We want a folding guest bed for small hotels and people with a spare room: one single bed that rolls out of a cupboard, opens in a minute and goes away again. One person does it alone, without tools, and no lift by hand should need more than 100 N. If they let go halfway through the job, with one part already folded up, it has to stay up. We deliver it assembled. Figure on 20,000 a year. It sells on price, so treat it as a cheap product.

Open, it should take no more than 2.2 x 1.15 m of floor, with the sleeping surface 400 to 500 mm up, at least 750 mm wide and on at least 120 mm of foam. Folded, it has to go through a 700 mm doorway and stand under a 1.2 m shelf. Keep it below 45 kg, because sometimes two people carry it upstairs. It's rated for a 100 kg guest, and people sit and kneel anywhere, including the very middle and the ends: 1,000 N through the mattress at any spot, with a factor of 1.5 on yield. A 300 N shove at floor level along the bed mustn't collapse it. It lives indoors on carpet, tile and old floors that aren't flat, and it mustn't roll off when parked.

We're a normal metal furniture firm. We have or can buy in sawing, machining, laser cutting, presswork, tube and wire bending, welding, plating, paint and powder, injection moulding, casting, woodwork, foam cutting and sewing, plus the usual catalogue hardware.

---

## What the brief comes down to

- **Folded:** 700 mm deep and 1.2 m high, so a bed of about 2 m must fold at least once.
- **Strength:** 1,000 N through the mattress at mid-rail, at the middle of the bed, at the ends and over a wheel.
- **Shove:** 300 N along the bed at floor level.
- **One person:** the halves go up in turn, each under 100 N, and the first stays up alone.

## Where to fold

| Layout | Result |
|---|---|
| Two halves on one hinge line at deck level | Even 120 mm foam needs 2 x 120 + 25 = 265 mm between the hinge axes. It loses. |
| Three panels | 3 x (120 + 25) = 435 mm before any legs, with two breaks under the sleeper. It loses. |
| Two halves on a low central trolley | One break, and the sleeping faces are protected inside. Chosen. |

The hinge axes are 356 mm apart, which leaves 331 mm between upright decks for two mattress halves of 146 mm. The trolley is two sills, two cross tubes and four rungs on castors, with a post at each corner. Ears on the posts carry the hinges.

Each half stops at 92.5°, just past upright, so its weight holds it there, but only until a light knock. The stops are flats on the posts that catch the rail's tail below the hinge.

## Holding up the middle

If the decks ended at their hinges, about 350 mm under the sleeper's hips would be open. So the rails run on past the hinges to 18 mm from the middle. These tails swing down between the posts as a half rises and clear the trolley's base by about 25 mm.

A loaded tail would tip its half. I estimate 72 N to lift a half at its top bar, 770 mm from the hinge. That is 55 N·m, so about 370 N on the tail's end, 148 mm from the hinge, would lift the feet. A fixed ledge under the tail would block its swing.

I use a sprung pawl on the far sill. Rising tails push it aside and it springs back beneath them. A foot on its tread holds it off for folding. Its seat lies 1 mm under the tails, and a second seat 3 mm lower is for uneven floors. The load lands inboard of its pivot and draws it further under. The worst seat load, ignoring the half's own weight, is 1,000 x 147.5 / 134 ≈ 1,100 N.

## Legs that fold flat and carry the handle

The top bar is the handle and also keeps the mattress from sliding lengthwise, so it stands above the deck's end.

| Leg frame | Result |
|---|---|
| One pivot at the deck's end | Folding swings the top bar out beyond the deck: 287.5 + (958 − 178) + 122 + 12.5 = 1,202 mm high, which leaves nothing under the shelf, and it still needs a brace |
| Four-bar: a 128 mm and a 265 mm link each side | The frame tucks in under the deck, 8° from it. Chosen. |

Open, the link lines cross near the inner bracket pin. The floor pushes up about 190 mm outside that point and presses the short link against the underside of the end rail. More load seats it harder.

A shove toward the middle does the opposite. A plastic blade on the end rail therefore springs under the top bar. It takes about 300 x 258 / 166 ≈ 470 N. Its free length is 72.5 mm and its section 40 x 2.5 mm, so it buckles near π² x 6,000 x 52 / (0.7 x 72.5)² ≈ 1,200 N. That counts on friction to hold its tip; free to slide, it would buckle at about 150 N, so the top bar needs a seat for the tip before release. A thumb presses it back for folding.

## Tubes and pivots

Rails are 25 x 25 x 1.5 mm; slats and end rails are 25 x 25 x 1.2 mm. One bare side rail taking all 1,000 N at the middle of its 793 mm span sees 1,000 x 793 / 4 / 990 ≈ 200 MPa against 235. Spread by the mattress and shared through the slats, I estimate about 146 MPa.

All 13 screwed pivots turn on a screw with an 8 mm shoulder in 8.5 mm holes. The shoulder is 31.5 mm long at the legs and the hook, and 33.5 mm at the four hinges. There it passes 25 mm of rail, a 1.6 mm nylon washer and a 6 mm ear, which leaves 0.9 mm. The lock nut tightens on the shoulder, so the joint cannot be clamped solid.

The rail's middle lies 18 mm inboard of the ear's. If the ear takes all of that offset, it sees 1,000 x 18 / (25 x 6² / 6) = 120 MPa, a factor of about 1.9. A 4 mm ear would see about 255 MPa, past yield, and a 5 mm one would keep only 1.4. The hinge screw then carries about 1,000 x 15 / 50 = 300 MPa at the ear's face, so it is hardened to class 8.8, which yields at 640. By the same sum a guest over one foot puts 1,000 x 14 / 50 = 280 MPa on an upper leg screw of unhardened C10C, which must get the same steel or a thicker shoulder.

## Mattress and closing

Two foam cores, 142 mm thick, have separate covers joined by one top panel, which is the hinge. Wire loops hold the sides.

Folded, the decks lean in to about 283 mm apart at the top, so the foam pushes them outward. A flat hook drops over a pin on the other half, and that push seats the pin in a 7 mm pocket. The halves must be squeezed together before the hook lifts off.

## Pieces and how they are made

At 20,000 a year, press tools, moulds and welding fixtures pay; special tube sections do not.

| Pieces | Material | Process and what it asks |
|---|---|---|
| Rails, slats, legs, posts, trolley tubes | S235 tube | Saw, drill, MIG weld, powder coat; stock sections, and hollows vented for the oven |
| Ears, fold stops, links, brackets, pawl, lugs, hook | S235 sheet, 2.5 to 6 mm | Stamp; inside bend radius of one thickness |
| Centre rails | S235 flat, 25 x 4 | Saw |
| Mattress loops | S355 wire, 6 mm | CNC bend at a 9 mm centre-line radius |
| Pivot screws, rivets, catch pins | C10C | Cold head; roll the screw threads |
| Hinge screws | 23MnB4 | Cold head, roll the threads, harden and temper to class 8.8 |
| Pawl spring | Spring steel | Coil |
| Leg catch | PA6-GF30 | Mould; drafted barbs |
| Plugs | HDPE | Mould; thin skirt, ribs that give |
| Cores | Polyurethane foam, 32 kg/m³ | Cut from slabstock |
| Covers | Fabric | Cut flat, sew with 10 mm allowances, bind with tape |

**Bought:** 50 mm plate castors (two braked), M6 screws and rivet nuts, lock nuts, washers, a wave spring, blind rivets and edge tape. Each castor is rated for 120 kg standing. With the wheels swivelled inward, a sitter over a post puts 102 x (178 + 136) / (2 x 136) ≈ 118 kg on one before the bed's own weight, so a stronger castor must be chosen.

## Order of assembly

1. Weld and coat the trolley, decks and leg frames.
2. Fit the trolley's plugs, rivet nuts and castors, then the pawl's spring and the pawl.
3. Rivet the catches and links to the decks.
4. Screw the decks to the ears, press the plugs into the legs, then screw the legs to the links.
5. Fit the hook.
6. Sew the mattress aside and lay it between the loops.

## Check against the brief

| Target | Verdict |
|---|---|
| Open, 2.2 x 1.15 m | Met: 1,984 x 1,004 mm. The frame is 947 mm wide; a brake pedal and the pawl's tread stand about 30 mm beyond it. |
| Sleeping surface 400 to 500 mm up | Met: 446 mm, 450 at the tape |
| 750 mm wide, 120 mm foam | Met: 854 and 142 mm |
| Folded, 700 mm deep, 1.2 m high | Met: about 595 and 1,056 mm |
| Below 45 kg | Met by estimate: the pieces add up to about 37 kg |
| 1,000 N, factor 1.5 | Not met: the upper leg screws and the castors fall short and must be changed. The rest is to be tested: about 1.6 estimated through the mattress, and about 1.9 at the hinge ears. A point load leaves only about 1.2 on a bare side rail and 0.9 on a bare slat whose ends are free to turn, so the mattress's spreading has to be proved or their walls thickened. The pawl, the links and their rivets are still to be worked out for the middle and the ends. |
| 300 N shove | Not shown: the blade's factor of 2.5 needs a tip that can't slide; the whole bed to be tested once it has its seat |
| Lift within 100 N | To be tested: 72 N at the start, but foam squeezed at the fold may take it past 100 N halfway; if so, the foam's meeting ends must be softer or cut back |
| First half stays up | Not met: I estimate that its weight holds it with about 4 N·m, but with only 0.6 N·m without the mattress, so a light knock brings it down. A latch has to be worked out. |
| No tools, delivered assembled | Met |
| Opens in a minute, by one person | To be tested. For folding, a foot must hold the pawl's tread while a hand starts the lift at the top bar, about 950 mm further along the bed. If that is too far, the pawl needs a catch that holds it off. |
| Uneven floors, parking | To be tested |
| Cheap | Not costed |

Trade-offs I accept, apart from the weak links and the falling half:

- The feet rise about 1 x 793 / 134 ≈ 6 mm before the pawl bears.
- The flat links are weak sideways; I estimate that they yield from about 300 N across a bed end. That could drop a guest, so before release they must be thicker, worked out together with their brackets and pivot shoulders for someone landing sideways on the end; the lift grows a little heavier.
- The mattress rides up at the fold while only one half stands.
- Nothing damps a falling half; the hand carries it both ways. About 4 / 0.77 ≈ 5 N at the top bar starts a raised half down, so before release each half needs a latch that holds it up, with play for the hook to seat, and a one-way damper that slows its fall but not its lift, at extra cost.
- The mattress is 1,859 mm long, so a tall guest will feel the top bar.

The changes needed before release are not yet in the model: it still has the present links, link brackets, leg pivot screws and castors, and it has no seat for the blades' tips, no latch to hold up a raised half and no damper. When the leg shoulders grow, the hook keeps its 31.5 mm one, or its wave washer could lose its grip.

design.py (build123d, millimetres) builds the pieces and their assembly, and ends with product, the parts list, where each made piece names the folder of its shop programs. Its other words: bodies: what moves as one, the first standing still; joins: how the copies of a body hold; joints: a tree, each at 0 in the pose drawn; stops: copies that meet at the end of a range; loops: pins that close a linkage; rolls: how it runs on the floor; springs: their two ends; order: each copy with the way it comes from, and how far; show: about six seconds of the product at work; along: threaded on before the wire is fixed; slings: cloth or cord fast to two bodies; limbs: a latch, tab or flap that bends as part of its piece; carries: the load of its use; yearly: how many are made in a year; spec: the ratings, loads, sizes and flows of such a product.

FILE: design.py
"""Rollaway folding guest bed: two decks pivot on a castor trolley, and each leg frame swings on four links."""
from math import acos, asin, atan2, cos, degrees, dist, radians, sin, tan

from build123d import *


# Tube stock
TUBE, LIGHT_TUBE, SILL_W = 25, 20, 50
WALL, RAIL_WALL, TUBE_R = 1.2, 1.5, 2.4

# Pivots turn on the plain shoulder of a screw; an ISO 10511 M6 lock nut and ISO 7089 washer tighten on its end, and a nylon washer parts the faces
PIVOT_D, PIVOT_HOLE, DOME_D, DOME_H, DOME_RIM, DOME_TOP, DOME_R, SOCKET, SOCKET_DEPTH = 8, 8.5, 16, 4.4, 0.8, 6.5, 8, 5, 2.6
PIVOT_L, HINGE_PIVOT_L, THREAD_D, THREAD_L, PITCH = 31.5, 33.5, 6, 10, 1
WASHER, PLAY, RIVET_PLAY = 1.6, 0.2, 0.7

# Decks
DECK_W, DECK_END, DECK_TOP, HINGE_X = 880, 940, 300, 178
DECK_GAP, SLATS, FIRST_SLAT = 36, 6, 140  # each deck's tail runs on past its hinge, and stays a finger's room from the other and from the trolley's base
FOLD = 92.5  # the stops stand past upright, so that a raised half stays up by its weight
WIRE, LOOP_X, LOOP_W, LOOP_H, LOOP_R, LOOP_INSET = 6, 648, 100, 90, 9, 6
BRACKET_X, BRACKET_L, BRACKET_H, BRACKET_PINS, BRACKET_DROP = 805, 100, 27, 50, 15
BRACKET_W, BRACKET_T = 20, 2.5

# Leg frames and links
LINK_W, SHORT, LONG = 20, 128, 265
LINK_T, JOGGLE, JOGGLE_ANGLE, SHORT_JOGGLE_AT, LONG_JOGGLE_AT = 4, 15, 45, 62, 150
LEG_PINS, BAR_RISE, TIE_DROP = 188, 122, 121
HEAD_D, HEAD_H, HEAD_R = 14, 2.5, 1.5
TAIL_D, TAIL_HOLE, UPSET_D, UPSET_H = 6, 6.4, 9, 2.5
PLUG_W, PLUG_HEAD, PLUG_DOME, PLUG_L, PLUG_WALL, PLUG_DRAFT = 24.5, 2.5, 100, 13, 1.6, 1
RIB_R, RIB_PITCH, RIB_GRIP, RIB_LEAD, RIB_DRAFT = 0.9, 7, 0.3, 3, 0.5

# A catch on each deck's end springs under the top bar as the legs swing out; a thumb presses it back to fold them
CATCH_W, CATCH_T, CATCH_R, CATCH_TAIL, CATCH_GAP, CATCH_SWING = 40, 2.5, 4, 11, 1.5, 8.5
BARBS, BARB_PITCH, BARB_L, BARB_H, BARB_T, BARB_DRAFT = 3, 12, 25, 4, 2, 1
BLIND_D, BLIND_L, BLIND_HEAD, BLIND_HEAD_H, BLIND_PITCH, BLIND_HOLE = 4.8, 8, 9.5, 1.2, 24, 5  # ISO 15979 blind rivets

# Trolley
RUNGS, POST_TOP, FLAT_W, FLAT_T, EAR_TOP = 4, 266, 30, 5, 302
EAR_T, CENTRE_T, EAR_LAP, STOP_L = 6, 4, 30, 54

# The trolley carries the bed's middle on a sprung pawl on the far sill: each rising tail pushes it aside, and it springs back underneath; a foot holds it off for folding
PAWL_Z, PAWL_W, PAWL_EYE, PAWL_BACK, PAWL_NOSE, PAWL_RAMP, PAWL_HORN = 124, 90, 10, 14.5, 8, 45, 16
PAWL_SEAT, PAWL_GAP, PAWL_STEP, STEP_R = 6, 1, 3, 1.25  # a second, lower seat catches the tails on an uneven floor
TREAD_W, TREAD_OUT, TREAD_DROP, LUG_FOOT = 60, 60, 18.5, 6
PAWL_PLAY = 0.4  # at each cheek, so that the coated pawl swings freely between its lugs
SPRING_OUT, SPRING_D, SPRING_WIRE, SPRING_COILS, SPRING_FREE = 23.5, 8.5, 1.2, 11, 36

# Bought 50 mm plate castors, on ISO 4017 M6 screws in flat-head rivet nuts
CASTOR_H, CASTOR_T, RACE_D, RACE_H, FORK_W = 75, 2.5, 40, 6, 32
WHEEL_D, WHEEL_W, TREAD_R, AXLE_D, AXLE_HEAD = 50, 20, 5, 6, 4
PLATE, PLATE_HOLES, PLATE_HOLE, CASTOR_SCREW_D, CASTOR_SCREW_L = (70, 46), (52, 30), 6.6, 6, 16
TRAIL, PEDAL_PIN, PEDAL_SWING, PEDAL_LINE = 18, (22, 55), 11.8, [(0, 0), (-12, -4), (-22, -13), (-33, -13)]
RIVET_NUT_D, RIVET_NUT_L, RIVET_NUT_RIM, RIVET_NUT_FLANGE, RIVET_NUT_SLEEVE = 9, 13, 13, 1.5, 5

# Every side rail has a pin. The closing hook, on the far side, lies on its own rail's pin and falls from above onto the other half's
PIN_X, PIN_D, PIN_PROUD = 738, 8.4, 6
WAVE_D, WAVE_BORE, WAVE_FREE = 12, 9, 4.3
HOOK_X, HOOK_T, HOOK_BACK, HOOK_TIP, HOOK_MOUTH, POCKET, NOTCH, NOTCH_R = 500, 2.5, 12.5, 26, 17, 7, 9, 2
SHUT, SPRUNG = 92, 91.1  # squeezed shut, the halves let the hook drop; the mattress then springs one back, and its pin into the pocket

# Mattress
FOAM_L, FOAM_W, FOAM_H, FOAM_R, SPLIT = 924, 852, 142, 40, 7  # flat sides, without the bulge of the stuffed cover
CLOTH, TAPE_T, QUILT, END_BORDER_L, SEAM = 1, 1.5, 3, 750, 10
TAPE_H, TAPE_R, TAPE_PROUD, TAPE_RISE = 14, 4.5, 3, 4

HALF = TUBE / 2
HINGE_Z, RAIL_FACE = DECK_TOP - HALF, DECK_W / 2
RAIL_Y, RAIL_START = RAIL_FACE - HALF, DECK_GAP / 2 + HALF
RAIL_L, SLAT_L = DECK_END - HALF - RAIL_START, DECK_W - 2 * TUBE
RAIL_HOLES = (HINGE_X - RAIL_START, PIN_X - RAIL_START)
HOOK_RAIL_HOLES = (*RAIL_HOLES, HOOK_X - RAIL_START)
CATCH_HOLES = [(RAIL_Y + i * BLIND_PITCH / 2, 0) for i in (-1, 1)]
SLAT_X = [FIRST_SLAT + (DECK_END - HALF - FIRST_SLAT) * i / SLATS for i in range(SLATS)]
EAR_FACE = RAIL_FACE - TUBE + HINGE_PIVOT_L - EAR_T  # the fixture sets each post 1 wider, and its screw draws it in
POST_X = HINGE_X - HALF + (HALF - (HINGE_Z - POST_TOP + FLAT_W) * cos(radians(FOLD))) / sin(radians(FOLD))
POST_Y, BASE_Z = EAR_FACE + EAR_T + HALF, CASTOR_H + RIVET_NUT_FLANGE + HALF
POST_L, RUNG_L, CENTRE_L, EAR_L = POST_TOP - BASE_Z, 2 * POST_X - TUBE, 2 * HINGE_X - TUBE, EAR_TOP - POST_TOP + EAR_LAP
CASTOR_X, SILL_Y = POST_X - PLATE_HOLES[0] / 2, POST_Y + HALF - SILL_W / 2
RUNG_PITCH = (2 * SILL_Y - SILL_W + LIGHT_TUBE) / (RUNGS + 1)
SILL_HOLES = [(RUNG_L / 2 + i * (POST_X - PLATE_HOLES[0]), j * PLATE_HOLES[1] / 2) for i in (-1, 1) for j in (-1, 1)]
CROSS_HOLES = [(POST_Y + i * SILL_Y + j * PLATE_HOLES[1] / 2, 0) for i in (-1, 1) for j in (-1, 1)]
LINK_FACE = RAIL_FACE - BRACKET_T - WASHER
LEG_FACE = LINK_FACE - JOGGLE - LINK_T - WASHER
LEG_Y, TIE_L = LEG_FACE - HALF, 2 * (LEG_FACE - TUBE)
SHOULDER_L, PIN_L, THREAD_CORE = WASHER + BRACKET_T + RIVET_PLAY, TUBE + PIN_PROUD, THREAD_D - 0.65 * PITCH
COVER_L, COVER_W, COVER_R = FOAM_L + 2 * CLOTH, FOAM_W + 2 * CLOTH, FOAM_R + CLOTH
COVER_X, TOP_L, SEAM_Z = (COVER_L + SPLIT) / 2, COVER_L + SPLIT / 2, DECK_TOP + CLOTH + FOAM_H
BAND_H, FLAP_L = FOAM_H - 4 * CLOTH, FOAM_L - 2 * (FOAM_R + SEAM)


def polar(point, length, angle):
    return point[0] + length * cos(radians(angle)), point[1] + length * sin(radians(angle))


def bearing(start, end):
    return degrees(atan2(end[1] - start[1], end[0] - start[0]))


def hook_span(angle):
    """From the hook's pivot to the other half's pin, with both decks raised so far: the distance, and the angle from the hook's rail."""
    pivot, pin = polar((HINGE_X, 0), HOOK_X - HINGE_X, angle), polar((-HINGE_X, 0), PIN_X - HINGE_X, 180 - angle)
    return dist(pivot, pin), bearing(pivot, pin) - angle


# The four-bar linkage in (x, z). Open, the short link bears under the deck's end; folded, on the long link's eye.
OUTER_PIN, INNER_PIN = ((BRACKET_X + i * BRACKET_PINS / 2, DECK_TOP - TUBE - BRACKET_DROP) for i in (1, -1))
DECK_EDGE = (DECK_END - TUBE_R, DECK_TOP - TUBE + TUBE_R)
SHORT_ANGLE = bearing(OUTER_PIN, DECK_EDGE) - degrees(asin((LINK_W / 2 + TUBE_R) / dist(OUTER_PIN, DECK_EDGE)))
UPPER_PIN = polar(OUTER_PIN, SHORT, SHORT_ANGLE)
REACH = dist(INNER_PIN, UPPER_PIN)
LONG_ANGLE = bearing(INNER_PIN, UPPER_PIN) - degrees(acos((REACH**2 + LONG**2 - LEG_PINS**2) / (2 * REACH * LONG)))
LOWER_PIN = polar(INNER_PIN, LONG, LONG_ANGLE)
LEG_ANGLE = bearing(LOWER_PIN, UPPER_PIN)
LEG_FOLD = SHORT_ANGLE + 180 - degrees(asin(LINK_W / BRACKET_PINS))
LEG_DROP = (UPPER_PIN[1] - PLUG_DOME) / sin(radians(LEG_ANGLE)) + PLUG_DOME - PLUG_HEAD
LEG_L, LEG_HOLES = LEG_DROP + BAR_RISE, (LEG_DROP - LEG_PINS, LEG_DROP)
FOOT, TIE, BAR = (polar(UPPER_PIN, along, LEG_ANGLE) for along in (-LEG_DROP, -TIE_DROP, BAR_RISE))
BAR_UNDER = polar(BAR, -HALF, LEG_ANGLE)
CATCH_L = round(BAR_UNDER[1] + (BAR_UNDER[0] - DECK_END) / tan(radians(LEG_ANGLE)) - CATCH_GAP - HINGE_Z)

# The pawl in (y, z) from its pivot, which lies under the far rails' outer face. Its horns rest on the centre rail; trodden down, its tread meets the sill.
SEAT, NECK, HORN = DECK_TOP - TUBE - PAWL_GAP - PAWL_Z, EAR_FACE - RAIL_FACE, EAR_FACE + CENTRE_T - RAIL_FACE
CHEEK = [(HORN, SEAT + PAWL_HORN, NOTCH_R), (HORN, SEAT, NOTCH_R), (-PAWL_SEAT, SEAT, STEP_R), (-PAWL_SEAT, SEAT - PAWL_STEP, STEP_R),
         (-2 * PAWL_SEAT, SEAT - PAWL_STEP, STEP_R), (-2 * PAWL_SEAT, SEAT - PAWL_NOSE, NOTCH_R), (NECK, SEAT - PAWL_RAMP, PAWL_EYE),
         (NECK, 4 * PAWL_EYE, PAWL_EYE), (-PAWL_EYE, PAWL_EYE, PAWL_EYE), (-PAWL_EYE, -PAWL_EYE, PAWL_EYE)]
SILL_TOP, SILL_IN, SILL_OUT = BASE_Z + HALF - PAWL_Z, SILL_Y - SILL_W / 2 + WALL - RAIL_FACE, SILL_Y + SILL_W / 2 - WALL - RAIL_FACE
LUG_OUTLINE = [(SILL_IN, SILL_TOP, NOTCH_R), (SILL_OUT, SILL_TOP, NOTCH_R), (SILL_OUT, SILL_TOP + LUG_FOOT, NOTCH_R), (PAWL_EYE, PAWL_EYE, PAWL_EYE),
               (-PAWL_EYE, PAWL_EYE, PAWL_EYE), (SILL_IN, SILL_TOP + LUG_FOOT, NOTCH_R)]
LUG_FACE = PAWL_W / 2 + PAWL_PLAY + WASHER
SILL_EDGE = (SILL_OUT + WALL - TUBE_R, SILL_TOP - TUBE_R)
PAWL_SWING = -bearing((0, 0), SILL_EDGE) - degrees(asin((TREAD_DROP + TUBE_R) / dist((0, 0), SILL_EDGE)))
SPRING_Y, SPRING_Z = RAIL_FACE + SPRING_OUT, BASE_Z - HALF + WALL
SPRING_L, SPRING_HOLE = PAWL_Z - TREAD_DROP - SPRING_Z, (RUNG_L / 2, SILL_Y - SPRING_Y)

# The hook in (x, y) from its pivot; the pocket runs from its mouth toward the tip
WAVE_L = PIVOT_L - TUBE - WASHER - HOOK_T
HOOK_L, HOOK_REST = hook_span(SHUT)[0], degrees(asin((HOOK_BACK + PIN_D / 2) / (PIN_X - HOOK_X)))
LIP, EDGE, END_R = HOOK_L + NOTCH / 2, LINK_W / 2, LINK_W / 2 - 1
HOOK_OUTLINE = [(-EDGE, -HOOK_BACK, END_R), (LIP + HOOK_TIP, -HOOK_BACK, END_R), (LIP + HOOK_TIP, EDGE, END_R), (LIP, EDGE, NOTCH_R), (LIP, NOTCH / 2, NOTCH_R),
                (LIP + POCKET, NOTCH / 2, 2 * NOTCH_R), (LIP + POCKET, -NOTCH / 2, 2 * NOTCH_R), (LIP - HOOK_MOUTH, -NOTCH / 2, 2 * NOTCH_R), (LIP - HOOK_MOUTH, EDGE, NOTCH_R), (-EDGE, EDGE, END_R)]

UP = (Align.CENTER, Align.CENTER, Align.MIN)
DOWN = (Align.CENTER, Align.CENTER, Align.MAX)


def tube(length, mitres=(0, 0), w=TUBE, h=TUBE, wall=WALL, pivots=(), wall_holes=(), hole=RIVET_NUT_D):
    """Tube along x from 0 to length. Mitres leave the +z side longer; pivot holes go through, the others through the +z wall."""
    with BuildPart() as part:
        with BuildSketch(Plane.YZ.offset(-h)):
            RectangleRounded(w, h, TUBE_R)
            RectangleRounded(w - 2 * wall, h - 2 * wall, TUBE_R - wall, mode=Mode.SUBTRACT)
        extrude(amount=length + 2 * h)
        split(bisect_by=Plane((0, 0, 0), z_dir=(1, 0, mitres[0])))
        split(bisect_by=Plane((length, 0, 0), z_dir=(-1, 0, mitres[1])))
        for x in pivots:
            with Locations((x, 0, h / 2)):
                Hole(PIVOT_HOLE / 2, h)
        for x, y in wall_holes:
            with Locations((x, y, h / 2)):
                Hole(hole / 2, 2 * wall)
    return part.part


def make_cross_tube():
    return tube(2 * POST_Y, (1, 1), wall_holes=CROSS_HOLES)


def make_sill():
    return tube(RUNG_L, w=SILL_W, wall_holes=SILL_HOLES)


def make_pawl_sill():
    # The pawl's spring stands on its floor, in a hole in its top
    with BuildPart() as sill:
        add(make_sill())
        with Locations((*SPRING_HOLE, -HALF)):
            Cylinder(RIVET_NUT_D / 2, 2 * WALL, align=UP, mode=Mode.SUBTRACT)
    return sill.part


def make_rung():
    return tube(RUNG_L, w=LIGHT_TUBE, h=LIGHT_TUBE)


def make_post():
    return tube(POST_L, (1, 0))


def make_centre_rail():
    with BuildPart() as rail:
        Box(CENTRE_L, CENTRE_T, TUBE, align=DOWN)
    return rail.part


def make_side_rail():
    return tube(RAIL_L, (1, 1), wall=RAIL_WALL, pivots=RAIL_HOLES)


def make_hook_rail():
    return tube(RAIL_L, (1, 1), wall=RAIL_WALL, pivots=HOOK_RAIL_HOLES)


def make_end_rail():
    # The holes take the leg catch's rivets, and vent the frame in the coating oven
    return tube(2 * RAIL_Y, (1, 1), wall_holes=CATCH_HOLES, hole=BLIND_HOLE)


def make_slat():
    return tube(SLAT_L)


def make_leg():
    return tube(LEG_L, (0, 1), pivots=LEG_HOLES)


def make_top_bar():
    return tube(2 * LEG_Y, (1, 1))


def make_leg_tie():
    return tube(TIE_L)


def make_hinge_ear():
    with BuildPart() as ear:
        with BuildSketch():
            with Locations((EAR_TOP - HINGE_Z - EAR_L / 2, 0)):
                RectangleRounded(EAR_L, TUBE, EAR_T / 2)
            Circle(PIVOT_HOLE / 2, mode=Mode.SUBTRACT)
        extrude(amount=EAR_T)
    return ear.part


def make_fold_stop():
    with BuildPart() as stop:
        with BuildSketch(Plane.YZ), Locations((0, -STOP_L / 2)):
            RectangleRounded(FLAT_W, STOP_L, FLAT_T / 2)
        extrude(amount=FLAT_T)
    return stop.part


def make_retainer():
    with BuildPart() as loop:
        with BuildLine():
            FilletPolyline((0, -LOOP_W / 2), (LOOP_H, -LOOP_W / 2), (LOOP_H, LOOP_W / 2), (0, LOOP_W / 2), radius=LOOP_R)
        with BuildSketch(Plane.YZ), Locations((-LOOP_W / 2, 0)):
            Circle(WIRE / 2)
        sweep()
    return loop.part


def strip(plane, points, thickness):
    """The section of sheet bent through points of its middle line, at an inside radius of one thickness."""
    with BuildSketch(plane) as section:
        with BuildLine():
            FilletPolyline(points, radius=1.5 * thickness)
        trace(line_width=thickness)
    return section.sketch


def make_link_bracket():
    mid = -BRACKET_T / 2
    section = strip(Plane.XZ, [(-BRACKET_H, mid), (mid, mid), (mid, -BRACKET_W)], BRACKET_T)
    with BuildPart() as bracket:
        extrude(section, BRACKET_L / 2, both=True)
        fillet(bracket.edges().filter_by(Axis.Z).group_by(Axis.X)[0], BRACKET_T)
        fillet(bracket.edges().filter_by(Axis.X).group_by(Axis.Z)[0], BRACKET_T)
        with Locations((-BRACKET_DROP, 0)), GridLocations(0, BRACKET_PINS, 1, 2):
            Hole(PIVOT_HOLE / 2, BRACKET_T)
    return bracket.part


def link(length, joggle_at):
    """Rivet hole at the origin; the joggle takes the screw eye inboard to the leg."""
    run, mid = JOGGLE / 2 / tan(radians(JOGGLE_ANGLE)), -LINK_T / 2
    section = strip(Plane.XZ, [(-LINK_W, mid), (joggle_at - run, mid), (joggle_at + run, mid - JOGGLE), (length + LINK_W, mid - JOGGLE)], LINK_T)
    with BuildPart() as part:
        with BuildSketch():
            SlotCenterPoint((length / 2, 0), (length, 0), LINK_W)
            Circle(TAIL_HOLE / 2, mode=Mode.SUBTRACT)
            with Locations((length, 0)):
                Circle(PIVOT_HOLE / 2, mode=Mode.SUBTRACT)
        extrude(amount=-JOGGLE - LINK_T)
        extrude(section, LINK_W, both=True, mode=Mode.INTERSECT)
    return part.part


def make_short_link():
    return link(SHORT, SHORT_JOGGLE_AT)


def make_long_link():
    return link(LONG, LONG_JOGGLE_AT)


def headed_pin(diameter, length):
    with BuildPart() as pin:
        Cylinder(HEAD_D / 2, HEAD_H, align=UP)
        fillet(pin.edges().sort_by(Axis.Z)[-1], HEAD_R)
        Cylinder(diameter / 2, length, align=DOWN)
    return pin.part


def make_catch_pin():
    return headed_pin(PIN_D, PIN_L)


def make_shoulder_rivet(upset=True):
    """The shoulder turns in the bracket; the tail is upset on the link, and swells to fill its hole."""
    pin = headed_pin(PIVOT_D, SHOULDER_L)
    with BuildPart() as rivet:
        add(pin)
        with Locations((0, 0, -SHOULDER_L)):
            if upset:
                Cylinder(TAIL_HOLE / 2, LINK_T, align=DOWN)
                with Locations((0, 0, -LINK_T)):
                    Cylinder(UPSET_D / 2, UPSET_H, align=DOWN)
            else:
                Cylinder(TAIL_D / 2, (LINK_T * TAIL_HOLE**2 + UPSET_H * UPSET_D**2) / TAIL_D**2, align=DOWN)
    return rivet.part


def make_pivot_screw(length=PIVOT_L):
    r, thread, core, tip = PIVOT_D / 2, THREAD_D / 2, THREAD_CORE / 2, -length - THREAD_L
    with BuildPart() as screw:
        with BuildSketch(Plane.XZ):
            with BuildLine():
                rim = Polyline((DOME_TOP / 2, DOME_H), (0, DOME_H), (0, tip), (thread, tip), (thread, -length - PITCH), (core, -length - PITCH), (core, -length),
                               (r, -length), (r, 0), (DOME_D / 2, 0), (DOME_D / 2, DOME_RIM))
                RadiusArc(rim @ 1, rim @ 0, -DOME_R)
            make_face()
        revolve()
        with BuildSketch(Plane.XY.offset(DOME_H)):
            RegularPolygon(SOCKET / 2, 6, major_radius=False)
        extrude(amount=-SOCKET_DEPTH, mode=Mode.SUBTRACT)
    return screw.part


def make_hinge_screw():
    # Its longer shoulder passes the thicker ear
    return make_pivot_screw(HINGE_PIVOT_L)


def plate(plane, outline, hole):
    """A flat with corners (x, y, radius) and its pivot hole at the origin."""
    with BuildSketch(plane) as flat:
        with BuildLine():
            FilletPolyline([p[:2] for p in outline], radius=[p[2] for p in outline], close=True)
        make_face()
        Circle(hole / 2, mode=Mode.SUBTRACT)
    return flat.sketch


def make_hook():
    outline = plate(Plane.XY, HOOK_OUTLINE, PIVOT_HOLE)
    with BuildPart() as hook:
        extrude(outline, HOOK_T, dir=(0, 0, 1))
    return hook.part


def make_pawl_lug():
    outline = plate(Plane.YZ, LUG_OUTLINE, TAIL_HOLE)
    with BuildPart() as lug:
        extrude(outline, LINK_T / 2, both=True)
    return lug.part

def make_centre_pawl():
    """A channel with a cheek under each deck's tail, and a tread bent out at its foot."""
    t, top = BRACKET_T, SEAT + PAWL_HORN
    side, back, low = (PAWL_W - t) / 2, PAWL_BACK + t / 2, t / 2 - TREAD_DROP
    channel = strip(Plane.XY.offset(-PAWL_EYE), [(-side, -TUBE), (-side, back), (side, back), (side, -TUBE)], t)
    cheek = plate(Plane.YZ, [*CHEEK, (TREAD_OUT, -PAWL_EYE, t), (TREAD_OUT, top, t)], PIVOT_HOLE)
    tread = strip(Plane.YZ, [(back, -PAWL_EYE), (back, low), (TREAD_OUT, low)], t)
    with BuildPart() as pawl:
        extrude(channel, top + PAWL_EYE, dir=(0, 0, 1))
        extrude(cheek, PAWL_W, both=True, mode=Mode.INTERSECT)
        extrude(tread, TREAD_W / 2, both=True)
        fillet(pawl.edges().filter_by(Axis.Z).group_by(Axis.Y)[-1], PAWL_EYE)
        roots = pawl.edges().filter_by(Axis.Y).filter_by_position(Axis.Z, -PAWL_EYE - PLAY, -PAWL_EYE + PLAY)
        fillet(roots.filter_by_position(Axis.X, -TREAD_W / 2 - PLAY, TREAD_W / 2 + PLAY), t / 2)
    return pawl.part


def make_pawl_spring():
    with BuildPart() as spring:
        Cylinder(SPRING_D / 2, SPRING_L, align=UP)
        Hole(SPRING_D / 2 - SPRING_WIRE)
    return spring.part

def make_leg_catch():
    """A springy blade; its rivets lie on the y axis, and its barbed tip toward +x stands under the top bar."""
    with BuildPart() as barb:
        with BuildSketch(Plane.XY.offset(CATCH_T)), Locations((CATCH_L - CATCH_T / 4 - BARB_L / 2, 0)):
            Rectangle(BARB_L, BARB_T)
        extrude(amount=BARB_H, taper=BARB_DRAFT)
        split(bisect_by=Plane((CATCH_L - BARB_L, 0, CATCH_T), z_dir=(BARB_H, 0, BARB_H - BARB_L)))
    with BuildPart() as catch:
        with BuildSketch():
            with Locations(((CATCH_L - CATCH_TAIL) / 2, 0)):
                RectangleRounded(CATCH_L + CATCH_TAIL, CATCH_W, CATCH_R)
            with GridLocations(0, BLIND_PITCH, 1, 2):
                Circle(BLIND_HOLE / 2, mode=Mode.SUBTRACT)
        extrude(amount=CATCH_T)
        fillet(catch.faces().sort_by(Axis.Z)[-1].outer_wire().edges(), CATCH_T / 4)
        with GridLocations(0, BARB_PITCH, 1, BARBS):
            add(barb)
    return catch.part


def make_blind_rivet():
    # Drawn swollen to its hole, without the bulb behind the tube's wall
    with BuildPart() as rivet:
        Cone(BLIND_HEAD / 2, BLIND_D / 2, BLIND_HEAD_H, align=UP)
        Cylinder(BLIND_HOLE / 2, BLIND_L, align=DOWN)
        Hole(BLIND_D / 4, BLIND_HEAD_H)
    return rivet.part


def make_plug():
    """Foot and post cap. The tube presses the ribs in, and the thin skirt springs behind them."""
    bore, slope = TUBE - 2 * WALL, tan(radians(RIB_DRAFT))
    skirt = bore - 2 * PLAY
    with BuildPart() as rib:
        with BuildSketch(Plane.XZ):
            Polygon((0, 0), (RIB_R, 0), (RIB_R - slope * (PLUG_L - RIB_LEAD), PLUG_L - RIB_LEAD), (0, PLUG_L), align=None)
        revolve()
    with BuildPart() as plug:
        with BuildSketch():
            RectangleRounded(PLUG_W, PLUG_W, TUBE_R)
        extrude(amount=-PLUG_HEAD, taper=PLUG_DRAFT)
        with Locations((0, 0, PLUG_DOME - PLUG_HEAD)):
            Sphere(PLUG_DOME, rotation=(90, 0, 0), mode=Mode.INTERSECT)
        with BuildSketch():
            RectangleRounded(skirt, skirt, TUBE_R)
        extrude(amount=PLUG_L, taper=PLUG_DRAFT)
        with BuildSketch():
            RectangleRounded(skirt - 2 * PLUG_WALL, skirt - 2 * PLUG_WALL, WALL)
        extrude(amount=PLUG_L, taper=-PLUG_DRAFT, mode=Mode.SUBTRACT)
        fillet(plug.faces().filter_by(Plane.XY).group_by(Axis.Z)[0].sort_by(SortBy.AREA)[-1].edges(), PLUG_WALL / 2)
        with PolarLocations(bore / 2 + RIB_GRIP - RIB_R, 4), GridLocations(0, RIB_PITCH, 1, 2):
            add(rib)
    return plug.part


def pad(length, width, radius, height):
    with BuildPart() as part:
        with BuildSketch():
            RectangleRounded(length, width, radius)
        extrude(amount=height)
    return part.part


def make_foam_core():
    return pad(FOAM_L, FOAM_W, FOAM_R, FOAM_H)


def make_bottom_panel():
    return pad(COVER_L, COVER_W, COVER_R, CLOTH)


def make_top_panel():
    # One panel over both cores is the mattress's hinge; its quilting is left off
    return pad(2 * TOP_L, COVER_W, COVER_R, QUILT)


def border_section(plane, face):
    """A border's straight run, its inside at face: the seam allowances are turned in under the panels."""
    mid, high = face + CLOTH / 2, (FOAM_H - CLOTH) / 2
    return strip(plane, [(face - SEAM, -high), (mid, -high), (mid, high), (face - SEAM, high)], CLOTH)


def make_side_border():
    # Its allowances are notched away round the corners, where the tape binds it
    section = border_section(Plane.YZ, FOAM_W / 2)
    with BuildPart() as border:
        with BuildSketch():
            RectangleRounded(COVER_L, COVER_W, COVER_R)
            RectangleRounded(FOAM_L, FOAM_W, FOAM_R, mode=Mode.SUBTRACT)
            split(bisect_by=Plane.XZ.offset(SEAM - END_BORDER_L / 2), keep=Keep.BOTTOM)
        extrude(amount=BAND_H / 2, both=True)
        extrude(section, FLAP_L / 2, both=True)
    return border.part


def make_end_border():
    # It laps inside both side borders by a seam allowance
    section = border_section(Plane.XZ, -CLOTH)
    with BuildPart() as border:
        extrude(section, END_BORDER_L / 2, both=True)
    return border.part


def bead(length, rise, inset):
    with BuildPart() as ring:
        with BuildSketch(Plane.XY.offset(rise - inset)):
            for grow, mode in ((TAPE_PROUD - inset, Mode.ADD), (TAPE_PROUD - TAPE_H + inset, Mode.SUBTRACT)):
                RectangleRounded(length + 2 * grow, COVER_W + 2 * grow, COVER_R + grow, mode=mode)
        extrude(amount=2 * inset - TAPE_H)
        fillet(ring.edges().filter_by(Plane.XY), TAPE_R - inset)
    return ring.part


def edge_tape(length, rise):
    """Binding folded round the edge of a panel whose outer face is z = 0; it stands rise above that face."""
    with BuildPart() as tape:
        add(bead(length, rise, 0))
        add(bead(length, rise, TAPE_T), mode=Mode.SUBTRACT)
        with BuildSketch():
            RectangleRounded(length, COVER_W, COVER_R)
        extrude(amount=-TAPE_H, mode=Mode.SUBTRACT)
    return tape.part


def make_top_tape():
    return edge_tape(2 * TOP_L, TAPE_RISE)


def make_bottom_tape():
    return edge_tape(COVER_L, 0)


def make_castor_plate():
    with BuildPart() as plate:
        with BuildSketch(Plane.XY.offset(CASTOR_H)):
            RectangleRounded(*PLATE, PLATE_HOLE)
            with GridLocations(*PLATE_HOLES, 2, 2):
                Circle(PLATE_HOLE / 2, mode=Mode.SUBTRACT)
        extrude(amount=-CASTOR_T)
        with Locations((0, 0, CASTOR_H - CASTOR_T)):
            Cylinder(RACE_D / 2 - 1, RACE_H / 2, align=DOWN)
    return plate.part


def make_castor_fork():
    """Swivel axis at the origin; the wheel trails toward -y."""
    top, axle = CASTOR_H - CASTOR_T - RACE_H / 2, (-TRAIL, WHEEL_D / 2)
    with BuildPart() as fork:
        with BuildSketch(Plane.YZ):
            with Locations(axle):
                Circle(AXLE_D + 1)
            with Locations((-TRAIL / 3, top - RACE_H)):
                RectangleRounded(RACE_D + RACE_H, RACE_H, CASTOR_T)
            make_hull()
        extrude(amount=FORK_W / 2, both=True)
        Box(FORK_W - 2 * CASTOR_T, 2 * RACE_D, top, align=UP, mode=Mode.SUBTRACT)
        with Locations((0, 0, top)):
            Cylinder(RACE_D / 2, RACE_H, align=DOWN)
        with BuildSketch(Plane.YZ), Locations(axle):
            Circle(AXLE_D / 2)
        extrude(amount=FORK_W / 2, both=True)
        for side in (-1, 1):
            with BuildSketch(Plane.YZ.offset(side * FORK_W / 2)), Locations(axle):
                RegularPolygon(AXLE_D - 1, 6)
            extrude(amount=side * AXLE_HEAD)
    return fork.part


def make_castor_wheel():
    with BuildPart() as wheel:
        Cylinder(WHEEL_D / 2, WHEEL_W)
        fillet(wheel.edges().filter_by(GeomType.CIRCLE), TREAD_R)
        Cylinder(AXLE_D + 1, FORK_W - 2 * CASTOR_T - 1)
        Hole((AXLE_D + PLAY) / 2)
    return wheel.part


def make_castor_pedal():
    """Pivots between the fork's cheeks; trodden down, it bears on the tread."""
    blade, width = strip(Plane.YZ, PEDAL_LINE, 2), FORK_W - 2 * (CASTOR_T + PLAY)
    with BuildPart() as pedal:
        extrude(blade, width / 2, both=True)
        Cylinder(CASTOR_T, width, rotation=(0, 90, 0))
    return pedal.part


def make_rivet_nut():
    # Drawn without the bulge that setting raises behind the tube's wall
    with BuildPart() as nut:
        Cylinder(RIVET_NUT_RIM / 2, RIVET_NUT_FLANGE, align=UP)
        Cylinder(RIVET_NUT_D / 2, RIVET_NUT_L, align=UP)
        Cylinder(RIVET_NUT_D / 2 - 0.8, RIVET_NUT_SLEEVE, align=UP, mode=Mode.SUBTRACT)
        Hole(CASTOR_SCREW_D / 2)
    return nut.part


def make_castor_screw():
    with BuildPart() as screw:
        with BuildSketch():
            RegularPolygon(5, 6, major_radius=False)
        extrude(amount=4)
        Cylinder(CASTOR_SCREW_D / 2, CASTOR_SCREW_L, align=DOWN)
    return screw.part


def make_lock_nut():
    with BuildPart() as nut:
        with BuildSketch():
            RegularPolygon(5, 6, major_radius=False)
        extrude(amount=5.2)
        Cylinder(4.5, 7, align=UP)
        Hole(THREAD_D / 2)
    return nut.part


def make_washer(size=PIVOT_D):
    with BuildPart() as washer:
        Cylinder(size, WASHER, align=UP)
        Hole(size / 2 + PLAY)
    return washer.part


def make_wave_washer():
    # Drawn as the room that its three waved turns fill when fitted
    with BuildPart() as washer:
        Cylinder(WAVE_D / 2, WAVE_L, align=UP)
        Hole(WAVE_BORE / 2)
    return washer.part


HALVES = [Rot(0, 0, 180), Rot(0, 0, 0)]
CORNERS = {1: (-1, 1), 2: (-1, -1), 3: (1, -1), 4: (1, 1)}  # signs of x and y: far left, near left, near right, far right


def corners(point, y, angle=0):
    """Four places at (x, z) on the bed's sides: local z points outboard, local x at that angle from outward to up."""
    along = (cos(radians(angle)), 0, sin(radians(angle)))
    return [half * Plane((point[0], side * y, point[1]), along, (0, side, 0)).location for half in HALVES for side in (-1, 1)]


def across(points, length, angle=0):
    """Places of tubes that cross each half at (x, z): local z points at that angle from outward to up."""
    facing = (cos(radians(angle)), 0, sin(radians(angle)))
    return [half * Plane((x, -length / 2, z), (0, 1, 0), facing).location for half in HALVES for x, z in points]


if __name__ == "__main__":
    HINGE, flip = (HINGE_X, HINGE_Z), Rot(180, 0, 0)
    hook, pawl = corners((HOOK_X, HINGE_Z), RAIL_FACE, HOOK_REST)[0], Pos(0, RAIL_FACE, PAWL_Z)
    rails, sills = corners((RAIL_START, HINGE_Z), RAIL_Y), [Pos(-RUNG_L / 2, side * SILL_Y, BASE_Z) * flip for side in (-1, 1)]
    catches = [half * Plane((DECK_END, 0, HINGE_Z), (0, 0, 1), (1, 0, 0)).location for half in HALVES]
    # Pivots 1-4 decks, 5-8 short links, 9-12 long links, 13 hook; rivets 1-4 short links, 5-8 long links, 9-10 pawl: the seats of their nylon washers
    pivots = corners(HINGE, RAIL_FACE) + corners(UPPER_PIN, LEG_FACE) + corners(LOWER_PIN, LEG_FACE) + [hook]
    rivets = corners(OUTER_PIN, LINK_FACE) + corners(INNER_PIN, LINK_FACE) + [pawl * half * Pos(LUG_FACE, 0, 0) * Rot(0, -90, 0) for half in HALVES]
    nuts = [p * Pos(0, 0, -TUBE - WASHER) for p in pivots]
    castors = [Pos(x * CASTOR_X, y * SILL_Y) for x, y in CORNERS.values()]
    castor_holes = [c * p * Pos(0, 0, CASTOR_H) for c in castors for p in GridLocations(*PLATE_HOLES, 2, 2)]
    covers = [half * Pos(COVER_X, 0, DECK_TOP) for half in HALVES]
    borders = [c * half * Pos(0, 0, CLOTH + FOAM_H / 2) for c in covers for half in HALVES]

    def many(piece, places):
        return [place * piece for place in places]

    assembly = Compound(children=[
        Pos(0, 0, SEAM_Z + QUILT) * make_top_tape(),  # Top tape-1
        Pos(0, 0, SEAM_Z) * make_top_panel(),  # Top panel-1
        *many(make_foam_core(), [c * Pos(0, 0, CLOTH) for c in covers]),  # Foam core
        *many(make_side_border(), borders),  # Side border
        *many(make_end_border(), [p * Pos(FOAM_L / 2, 0, 0) for p in borders]),  # End border
        *many(make_bottom_panel(), covers),  # Bottom panel
        *many(make_bottom_tape(), [c * flip for c in covers]),  # Bottom tape
        *many(make_cross_tube(), across([(POST_X, BASE_Z)], 2 * POST_Y, -90)),  # Cross tube
        sills[0] * make_sill(),  # Sill-1
        sills[1] * make_pawl_sill(),  # Pawl sill-1
        *many(make_rung(), [Pos(-RUNG_L / 2, 0, BASE_Z) * p for p in GridLocations(0, RUNG_PITCH, 1, RUNGS)]),  # Rung
        *many(make_post(), corners((POST_X, BASE_Z), POST_Y, 90)),  # Post
        *many(make_hinge_ear(), corners(HINGE, EAR_FACE, 90)),  # Hinge ear
        *many(make_centre_rail(), [Pos(0, side * (EAR_FACE + CENTRE_T / 2), EAR_TOP) for side in (-1, 1)]),  # Centre rail
        *many(make_fold_stop(), corners((POST_X + HALF, POST_TOP - FLAT_W / 2), POST_Y + HALF - TUBE_R)),  # Fold stop
        *many(make_pawl_lug(), [pawl * Pos(side * (LUG_FACE + LINK_T / 2), 0, 0) for side in (-1, 1)]),  # Pawl lug
        pawl * make_centre_pawl(),  # Centre pawl-1
        Pos(0, SPRING_Y, SPRING_Z) * make_pawl_spring(),  # Pawl spring-1
        rails[0] * make_hook_rail(),  # Hook rail-1
        *many(make_side_rail(), rails[1:]),  # Side rail
        *many(make_end_rail(), across([(RAIL_START, HINGE_Z)], 2 * RAIL_Y, 180) + across([(DECK_END - HALF, HINGE_Z)], 2 * RAIL_Y)),  # End rail
        *many(make_slat(), across([(x, HINGE_Z) for x in SLAT_X], SLAT_L)),  # Slat
        *many(make_retainer(), corners((LOOP_X, DECK_TOP), RAIL_FACE - LOOP_INSET, 90)),  # Retainer
        *many(make_link_bracket(), corners((BRACKET_X, DECK_TOP - TUBE), RAIL_FACE, 90)),  # Link bracket
        *many(make_catch_pin(), corners((PIN_X, HINGE_Z), RAIL_FACE + PIN_PROUD)),  # Catch pin
        hook * Pos(0, 0, WASHER) * make_hook(),  # Hook-1
        *many(make_leg_catch(), catches),  # Leg catch
        *many(make_blind_rivet(), [c * p * Pos(0, 0, CATCH_T) for c in catches for p in GridLocations(0, BLIND_PITCH, 1, 2)]),  # Blind rivet
        *many(make_short_link(), corners(OUTER_PIN, LINK_FACE, SHORT_ANGLE)),  # Short link
        *many(make_long_link(), corners(INNER_PIN, LINK_FACE, LONG_ANGLE)),  # Long link
        *many(make_shoulder_rivet(), [p * Pos(0, 0, SHOULDER_L) for p in rivets]),  # Shoulder rivet
        *many(make_leg(), corners(FOOT, LEG_Y, LEG_ANGLE)),  # Leg
        *many(make_top_bar(), across([BAR], 2 * LEG_Y, LEG_ANGLE)),  # Top bar
        *many(make_leg_tie(), across([TIE], TIE_L, LEG_ANGLE)),  # Leg tie
        *many(make_plug(), [p * Rot(0, 90, 0) for p in corners(FOOT, LEG_Y, LEG_ANGLE) + corners((POST_X, POST_TOP), POST_Y, -90)]),  # Plug
        *many(make_hinge_screw(), [p * Pos(0, 0, HINGE_PIVOT_L - TUBE) for p in pivots[:4]]),  # Hinge screw
        *many(make_pivot_screw(), [p * Pos(0, 0, PIVOT_L - TUBE) for p in pivots[4:]]),  # Pivot screw
        *many(make_washer(), pivots + rivets),  # Nylon washer
        *many(make_washer(THREAD_D), nuts),  # Steel washer
        *many(make_lock_nut(), [p * flip for p in nuts]),  # Lock nut
        hook * Pos(0, 0, WASHER + HOOK_T) * make_wave_washer(),  # Wave washer-1
        *many(make_rivet_nut(), castor_holes),  # Rivet nut
        *many(make_castor_screw(), [p * Pos(0, 0, -CASTOR_T) * flip for p in castor_holes]),  # Castor screw
        *many(make_castor_plate(), castors),  # Castor plate
        *many(make_castor_fork(), castors),  # Castor fork
        *many(make_castor_wheel(), [c * Pos(0, -TRAIL, WHEEL_D / 2) * Rot(0, 90, 0) for c in castors]),  # Castor wheel
        *many(make_castor_pedal(), [c * Pos(0, -PEDAL_PIN[0], PEDAL_PIN[1]) for c in castors[:2]]),  # Castor pedal
    ])


def named(piece, *numbers):
    return [f"{piece}-{n}" for n in numbers]


def at(corner, point, y):
    return [CORNERS[corner][0] * point[0], CORNERS[corner][1] * y, point[1]]


def put(copies, way, travel=60):
    return {"put": copies, "from": way, "travel": travel}


def made(material, finish, *names):
    return {name: {"folder": name.lower().replace(" ", "_"), "material": material, "finish": finish} for name in names}


def pivot_set(*numbers):
    """Pivots 1-4, the decks' hinges, have their own longer screws."""
    return [copy for n in numbers for copy in (f"Nylon washer-{n}", f"Hinge screw-{n}" if n in CORNERS else f"Pivot screw-{n - len(CORNERS)}",
                                               f"Steel washer-{n}", f"Lock nut-{n}")]


def fit_pivot(n, side):
    """The steps that close pivot n once its two pieces lie together."""
    return [put([copy], [0, way * side, 0], travel) for copy, way, travel in zip(pivot_set(n)[1:], (1, -1, -1), (60, 20, 20))]


def raised(angle):
    return {"left deck": angle, "right deck": angle}


X, Y, Z, BELOW = [1, 0, 0], [0, 1, 0], [0, 0, 1], [0, 0, -1]
PIVOTS, RIVETS = 13, 10
RAILS = dict(zip(CORNERS, ["Hook rail-1", *named("Side rail", 1, 2, 3)]))
SILLS = {-1: "Sill-1", 1: "Pawl sill-1"}

TRODDEN, HOOK_SWING = {"pawl": PAWL_SWING}, hook_span(SHUT)[1] - HOOK_REST
FOLDED = {"left deck": FOLD, "right deck": SPRUNG, "hook": HOOK_SWING}
CASTOR = "swivel plate castor, 50 mm wheel, 60 kg rolling, 120 kg standing"
pieces = {
    **made("mild steel S235", "black paint", "Cross tube", "Sill", "Pawl sill", "Rung", "Post", "Hinge ear", "Centre rail", "Fold stop", "Pawl lug", "Centre pawl",
           "Side rail", "Hook rail", "End rail", "Slat", "Link bracket", "Hook", "Short link", "Long link", "Leg", "Top bar", "Leg tie"),
    **made("structural steel S355", "black paint", "Retainer"),
    **made("cold-heading steel C10C", "black paint", "Catch pin"),
    **made("cold-heading steel C10C", "blackened steel", "Pivot screw"),
    **made("cold-heading steel 23MnB4", "blackened steel", "Hinge screw"),  # hardened and tempered to class 8.8
    **made("spring steel", "blackened steel", "Pawl spring"),
    **made("PA6-GF30", "black plastic", "Leg catch"),
    "Shoulder rivet": {"folder": "shoulder_rivet", "material": "cold-heading steel C10C", "finish": "blackened steel", "set": True},
    "Plug": {"folder": "plug", "material": "HDPE", "finish": "black plastic", "flexible": True},  # only its skirt and ribs give
    **made("foam", "#efe6c8 foam", "Foam core"),
    **made("fabric", "#d2d1d7 fabric", "Bottom panel", "Side border", "End border", "Top panel"),
    **{name: {"bought": "woven polyester mattress edge tape, 36 mm", "material": "fabric", "finish": "white fabric", "grams": grams} for name, grams in (("Top tape", 60), ("Bottom tape", 35))},
    "Lock nut": {"bought": f"ISO10511 M{THREAD_D}"},
    "Steel washer": {"bought": f"ISO7089 M{THREAD_D}"},
    "Nylon washer": {"bought": "NYLON M8", "finish": "black plastic"},
    "Wave washer": {"bought": f"three-turn wave spring {WAVE_D} x {WAVE_BORE}, {WAVE_FREE} free, 20 N/mm", "material": "spring steel", "finish": "blackened steel", "grams": 0.3},
    "Blind rivet": {"bought": f"steel blind rivet {BLIND_D} x {BLIND_L}, dome head", "material": "steel", "finish": "blackened steel", "grams": 2},
    "Castor screw": {"bought": f"ISO4017 M6x{CASTOR_SCREW_L}", "finish": "blackened steel"},
    "Rivet nut": {"bought": "knurled flat head rivet nut M6", "material": "steel", "finish": "zinc steel", "grams": 4,
                  "threads": [{"male": False, "d": CASTOR_SCREW_D, "pitch": 1, "from": [0, 0, RIVET_NUT_SLEEVE], "to": [0, 0, RIVET_NUT_L]}]},
    "Castor plate": {"bought": CASTOR, "material": "steel", "finish": "black paint", "grams": 65},
    "Castor fork": {"bought": CASTOR, "material": "steel", "finish": "black paint", "grams": 80},
    "Castor wheel": {"bought": CASTOR, "material": "PP", "finish": "#f47b2a plastic", "grams": 35},
    "Castor pedal": {"bought": CASTOR, "material": "steel", "finish": "black paint", "grams": 18},
}
bodies, joins, joints, loops, stops, limbs = {"trolley": []}, [], [], [], [], []

# Rungs, slats and ties are welded on two sides only, so that their hollows vent in the coating oven
# Trolley: MIG welded, coated, then fitted with plugs, rivet nuts and castors
base = [*SILLS.values(), *named("Rung", *range(1, RUNGS + 1))]
joins += [[a, b, "weld"] for a in named("Cross tube", 1, 2) for b in base] + [[lug, SILLS[1], "weld"] for lug in named("Pawl lug", 1, 2)]

joins += [[f"Rivet nut-{4 * k - 4 + i}", f"Cross tube-{(x + 3) // 2}" if (i > 2) == (x > 0) else SILLS[y], "crimp"] for k, (x, y) in CORNERS.items() for i in (1, 2, 3, 4)]
order = [put(["Cross tube-1"], Z), put(base, X), put(["Cross tube-2"], X), put(named("Pawl lug", 1, 2) + named("Post", *CORNERS), Z), put(named("Hinge ear", *CORNERS), Z),
         put(named("Centre rail", 1, 2) + named("Fold stop", *CORNERS), Z), put(named("Plug", 5, 6, 7, 8), Z), put(named("Rivet nut", *range(1, 17)), BELOW)]
for k, (x, y) in CORNERS.items():
    post, ear, fork, wheel = f"Post-{k}", f"Hinge ear-{k}", f"Castor fork-{k}", f"Castor wheel-{k}"
    joins += [[post, other, "weld"] for other in (f"Cross tube-{(x + 3) // 2}", SILLS[y], ear, f"Fold stop-{k}")]
    joins += [[ear, f"Centre rail-{(y + 3) // 2}", "weld"], [f"Plug-{k + 4}", post, "press"]]
    bodies |= {f"fork {k}": [fork], f"wheel {k}": [wheel]}
    joints += [{"name": f"swivel {k}", "type": "hinge", "on": "trolley", "moves": f"fork {k}", "at": at(k, (CASTOR_X, CASTOR_H - RACE_H), SILL_Y), "axis": Z},
               {"name": f"wheel {k}", "type": "hinge", "on": f"fork {k}", "moves": f"wheel {k}", "at": [x * CASTOR_X, y * SILL_Y - TRAIL, WHEEL_D / 2], "axis": X}]
    pedal = named("Castor pedal", k) if x < 0 else []
    if pedal:
        bodies[f"pedal {k}"] = pedal
        joints.append({"name": f"brake {k}", "type": "hinge", "on": f"fork {k}", "moves": f"pedal {k}", "at": [x * CASTOR_X, y * SILL_Y - PEDAL_PIN[0], PEDAL_PIN[1]],
                       "axis": X, "range": [0, PEDAL_SWING], "holds_by": [*pedal, fork]})
    order.append(put([f"Castor plate-{k}", fork, wheel, *pedal], BELOW))
order.append(put(named("Castor screw", *range(1, 17)), BELOW, 20))
joins += [[f"Castor screw-{n}", f"Rivet nut-{n}", "glue"] for n in range(1, 17)]  # thread-locking adhesive

# Centre pawl: riveted between its lugs over its spring; a load on its seats draws it further under
bodies["pawl"] = ["Centre pawl-1"]
joints.append({"name": "pawl", "type": "hinge", "on": "trolley", "moves": "pawl", "at": [0, RAIL_FACE, PAWL_Z], "axis": [-1, 0, 0], "range": [0, PAWL_SWING]})
stops += [{"joint": "pawl", "at": 0, "between": ["Centre pawl-1", "Centre rail-2"]}, {"joint": "pawl", "at": PAWL_SWING, "between": ["Centre pawl-1", SILLS[1]]}]
order += [put(["Pawl spring-1"], Z), put(["Centre pawl-1"], Y)]
for lug, rivet, way in ((1, RIVETS - 1, 1), (2, RIVETS, -1)):
    joins.append([f"Shoulder rivet-{rivet}", f"Pawl lug-{lug}", "stake"])
    order += [put([f"Nylon washer-{rivet + PIVOTS}"], Z, 30), put([f"Shoulder rivet-{rivet}"], [way, 0, 0], 20)]

# Each half: a deck and a leg frame, MIG welded and coated before the catch and the four links are fitted, and half of the mattress
mattress = []
for n, name, end, (a, b) in ((1, "left", -1, (1, 2)), (2, "right", 1, (3, 4))):
    deck, legs, out = f"{name} deck", f"{name} legs", [end, 0, 0]
    rails, cross = [RAILS[a], RAILS[b]], named("End rail", n, n + 2) + named("Slat", *range((n - 1) * SLATS + 1, n * SLATS + 1))
    catch, blind_rivets = f"Leg catch-{n}", named("Blind rivet", a, b)
    foam, bottom, bottom_tape = (f"{piece}-{n}" for piece in ("Foam core", "Bottom panel", "Bottom tape"))
    sides, ends = named("Side border", a, b), named("End border", a, b)
    bodies[deck] = [*rails, *cross, *named("Retainer", a, b), *named("Link bracket", a, b), *named("Catch pin", a, b), catch, *blind_rivets, *pivot_set(a, b),
                    foam, bottom, bottom_tape, *sides, *ends]
    bodies[legs] = [*named("Leg", a, b), f"Top bar-{n}", f"Leg tie-{n}", *named("Plug", a, b), *pivot_set(a + 4, b + 4, a + 8, b + 8)]
    joins += [[bottom, foam, "glue"], ["Top panel-1", foam, "glue"], [bottom_tape, bottom, "sew"]]
    joins += [[border, other, "sew"] for border in sides for other in (*ends, bottom_tape, "Top tape-1")] + [[border, panel, "sew"] for border in sides + ends for panel in (bottom, "Top panel-1")]
    joins += [[bottom, bearer, "rests"] for bearer in cross + rails] + [[rivet, other, "crimp"] for rivet in blind_rivets for other in (catch, f"End rail-{n + 2}")]
    joints.append({"name": deck, "type": "hinge", "on": "trolley", "moves": deck, "at": at(a, (HINGE_X, HINGE_Z), RAIL_FACE), "axis": [0, -end, 0], "range": [0, FOLD],
                   "after": TRODDEN, "holds_by": "hand"})
    limbs.append({"name": f"{name} catch", "of": catch, "box": [[HALF, -CATCH_W, -1], [CATCH_L + 1, CATCH_W, CATCH_T + BARB_H + 1]],
                  "at": at(a, (DECK_END + CATCH_T / 2, DECK_TOP), 0), "axis": [0, -end, 0], "range": [0, CATCH_SWING]})
    deck_steps = [put([RAILS[a]], Z), put(cross, [0, end, 0]), put([RAILS[b]], [0, end, 0]), put(named("Retainer", a, b), Z), put(named("Link bracket", a, b), BELOW)]
    link_steps, hinge_steps, leg_steps = [put([catch], out), put(blind_rivets, out)], [], []
    for k in (a, b):
        side, leg = CORNERS[k][1], f"Leg-{k}"
        joins += [[RAILS[k], other, "weld"] for other in (*cross, f"Retainer-{k}", f"Link bracket-{k}", f"Catch pin-{k}")]
        joins += [[leg, f"Top bar-{n}", "weld"], [leg, f"Leg tie-{n}", "weld"], [f"Plug-{k}", leg, "press"]]
        deck_steps.append(put([f"Catch pin-{k}"], [0, side, 0]))
        for piece, rivet, pin, screw, eye in (("Short link", k, OUTER_PIN, k + 4, UPPER_PIN), ("Long link", k + 4, INNER_PIN, k + 8, LOWER_PIN)):
            body = f"{piece.lower()} {k}"
            bodies[body] = [f"{piece}-{k}", f"Shoulder rivet-{rivet}", f"Nylon washer-{rivet + PIVOTS}"]
            joins.append([f"Shoulder rivet-{rivet}", f"{piece}-{k}", "stake"])
            joint = {"name": body, "type": "hinge", "on": deck, "moves": body, "at": at(k, pin, LINK_FACE), "axis": [0, end, 0]}
            if rivet == a:
                joints += [joint | {"name": legs, "range": [0, LEG_FOLD], "after": TRODDEN | {deck: FOLD, f"{name} catch": CATCH_SWING}, "holds_by": [catch, f"Top bar-{n}"]},
                           {"name": f"{name} leg pivot", "type": "hinge", "on": body, "moves": legs, "at": at(k, eye, LEG_FACE), "axis": Y}]
            else:
                joints.append(joint)
                loops.append({"between": [body, legs], "at": at(k, eye, LEG_FACE), "axis": Y})
            link_steps += [put([f"Shoulder rivet-{rivet}"], [0, side, 0]), put([f"Nylon washer-{rivet + PIVOTS}"], [0, -side, 0], 15), put([f"{piece}-{k}"], [0, -side, 0], 15)]
            leg_steps += [put([f"Nylon washer-{screw}"], out), *fit_pivot(screw, side)]
        hinge_steps += [put([f"Nylon washer-{k}"], Z), *fit_pivot(k, side)]
    stops += [{"joint": deck, "at": FOLD, "between": [RAILS[a], f"Fold stop-{a}"]},
              {"joint": legs, "at": 0, "between": [f"Short link-{a}", f"End rail-{n + 2}"]},
              {"joint": legs, "at": LEG_FOLD, "between": [f"Short link-{a}", f"Long link-{a}"]}]
    frame_steps = [put([f"Leg-{a}"], Z), put([f"Top bar-{n}", f"Leg tie-{n}"], [0, end, 0]), put([f"Leg-{b}"], [0, end, 0]),
                   put(named("Plug", a, b), [-end * cos(radians(LEG_ANGLE)), 0, -sin(radians(LEG_ANGLE))], 20)]
    order += [{"group": deck, "steps": deck_steps + link_steps}, put([f"@{deck}"], Z, 350), *hinge_steps,
              {"group": legs, "steps": frame_steps}, put([f"@{legs}"], out), *leg_steps]
    mattress += [put([bottom], Z), put([foam], Z), put(ends, Z, 160), put(sides[:1], [0, end, 0], 80), put(sides[1:], [0, -end, 0], 80)]

# Closing hook, on the far side of the left deck: its weight holds it on either pin, and a wave washer keeps it parked while its half stands alone
bodies["left deck"] += [*pivot_set(PIVOTS), "Wave washer-1"]
bodies["hook"] = ["Hook-1"]
joints.append({"name": "hook", "type": "hinge", "on": "left deck", "moves": "hook", "at": at(1, (HOOK_X, HINGE_Z), RAIL_FACE), "axis": Y, "range": [0, HOOK_SWING],
               "after": TRODDEN | raised(SHUT), "holds_by": ["Wave washer-1", "Hook-1"]})
stops += [{"joint": "hook", "at": 0, "between": ["Hook-1", "Catch pin-1"]}, {"joint": "hook", "at": HOOK_SWING, "between": ["Hook-1", "Catch pin-4"]}]
order += [put([f"Nylon washer-{PIVOTS}"], Y), put(["Hook-1"], Z), put(["Wave washer-1"], Y), *fit_pivot(PIVOTS, 1)]

# The mattress is sewn and taped aside, and laid in between the retainers
joins.append(["Top tape-1", "Top panel-1", "sew"])
order += [{"group": "mattress", "steps": [*mattress, put(["Top panel-1"], Z), put(["Top tape-1"], Z), put(named("Bottom tape", 1, 2), BELOW)]}, put(["@mattress"], Z, 150)]

product = {
    "name": "Rollaway folding guest bed",
    "yearly": 20000,
    "pieces": pieces, "bodies": bodies, "joins": joins, "joints": joints, "loops": loops, "stops": stops, "limbs": limbs, "order": order,
    "springs": [{"copy": "Pawl spring-1", "from": ["trolley", [0, SPRING_Y, SPRING_Z]], "to": ["pawl", [0, SPRING_Y, SPRING_Z + SPRING_L]]}],
    "slings": [[copy, "left deck", "right deck"] for copy in ("Top panel-1", "Top tape-1")],
    "rolls": {"along": Y, "wheels": [[f"wheel {k}", f"Castor wheel-{k}"] for k in CORNERS]},  # only when folded; open, it stands on its feet
    "carries": [{"on": named("Foam core", 1, 2), "newtons": 1000}],
    "show": [{"move": TRODDEN, "seconds": 0.4}, {"move": raised(SHUT), "seconds": 2.2}, {"move": {"pawl": 0, "hook": HOOK_SWING}, "seconds": 0.5},
             {"move": FOLDED | {"left catch": CATCH_SWING, "right catch": CATCH_SWING}, "seconds": 0.4},
             {"move": FOLDED | {"left legs": LEG_FOLD, "right legs": LEG_FOLD}, "seconds": 1.4}, {"move": {"roll": 400, "left catch": 0, "right catch": 0}, "seconds": 1},
             {"move": {"brake 1": PEDAL_SWING, "brake 2": PEDAL_SWING}, "seconds": 0.3}],
    "spec": {"size": [1985, 945, 450], "grams": 37000},
}
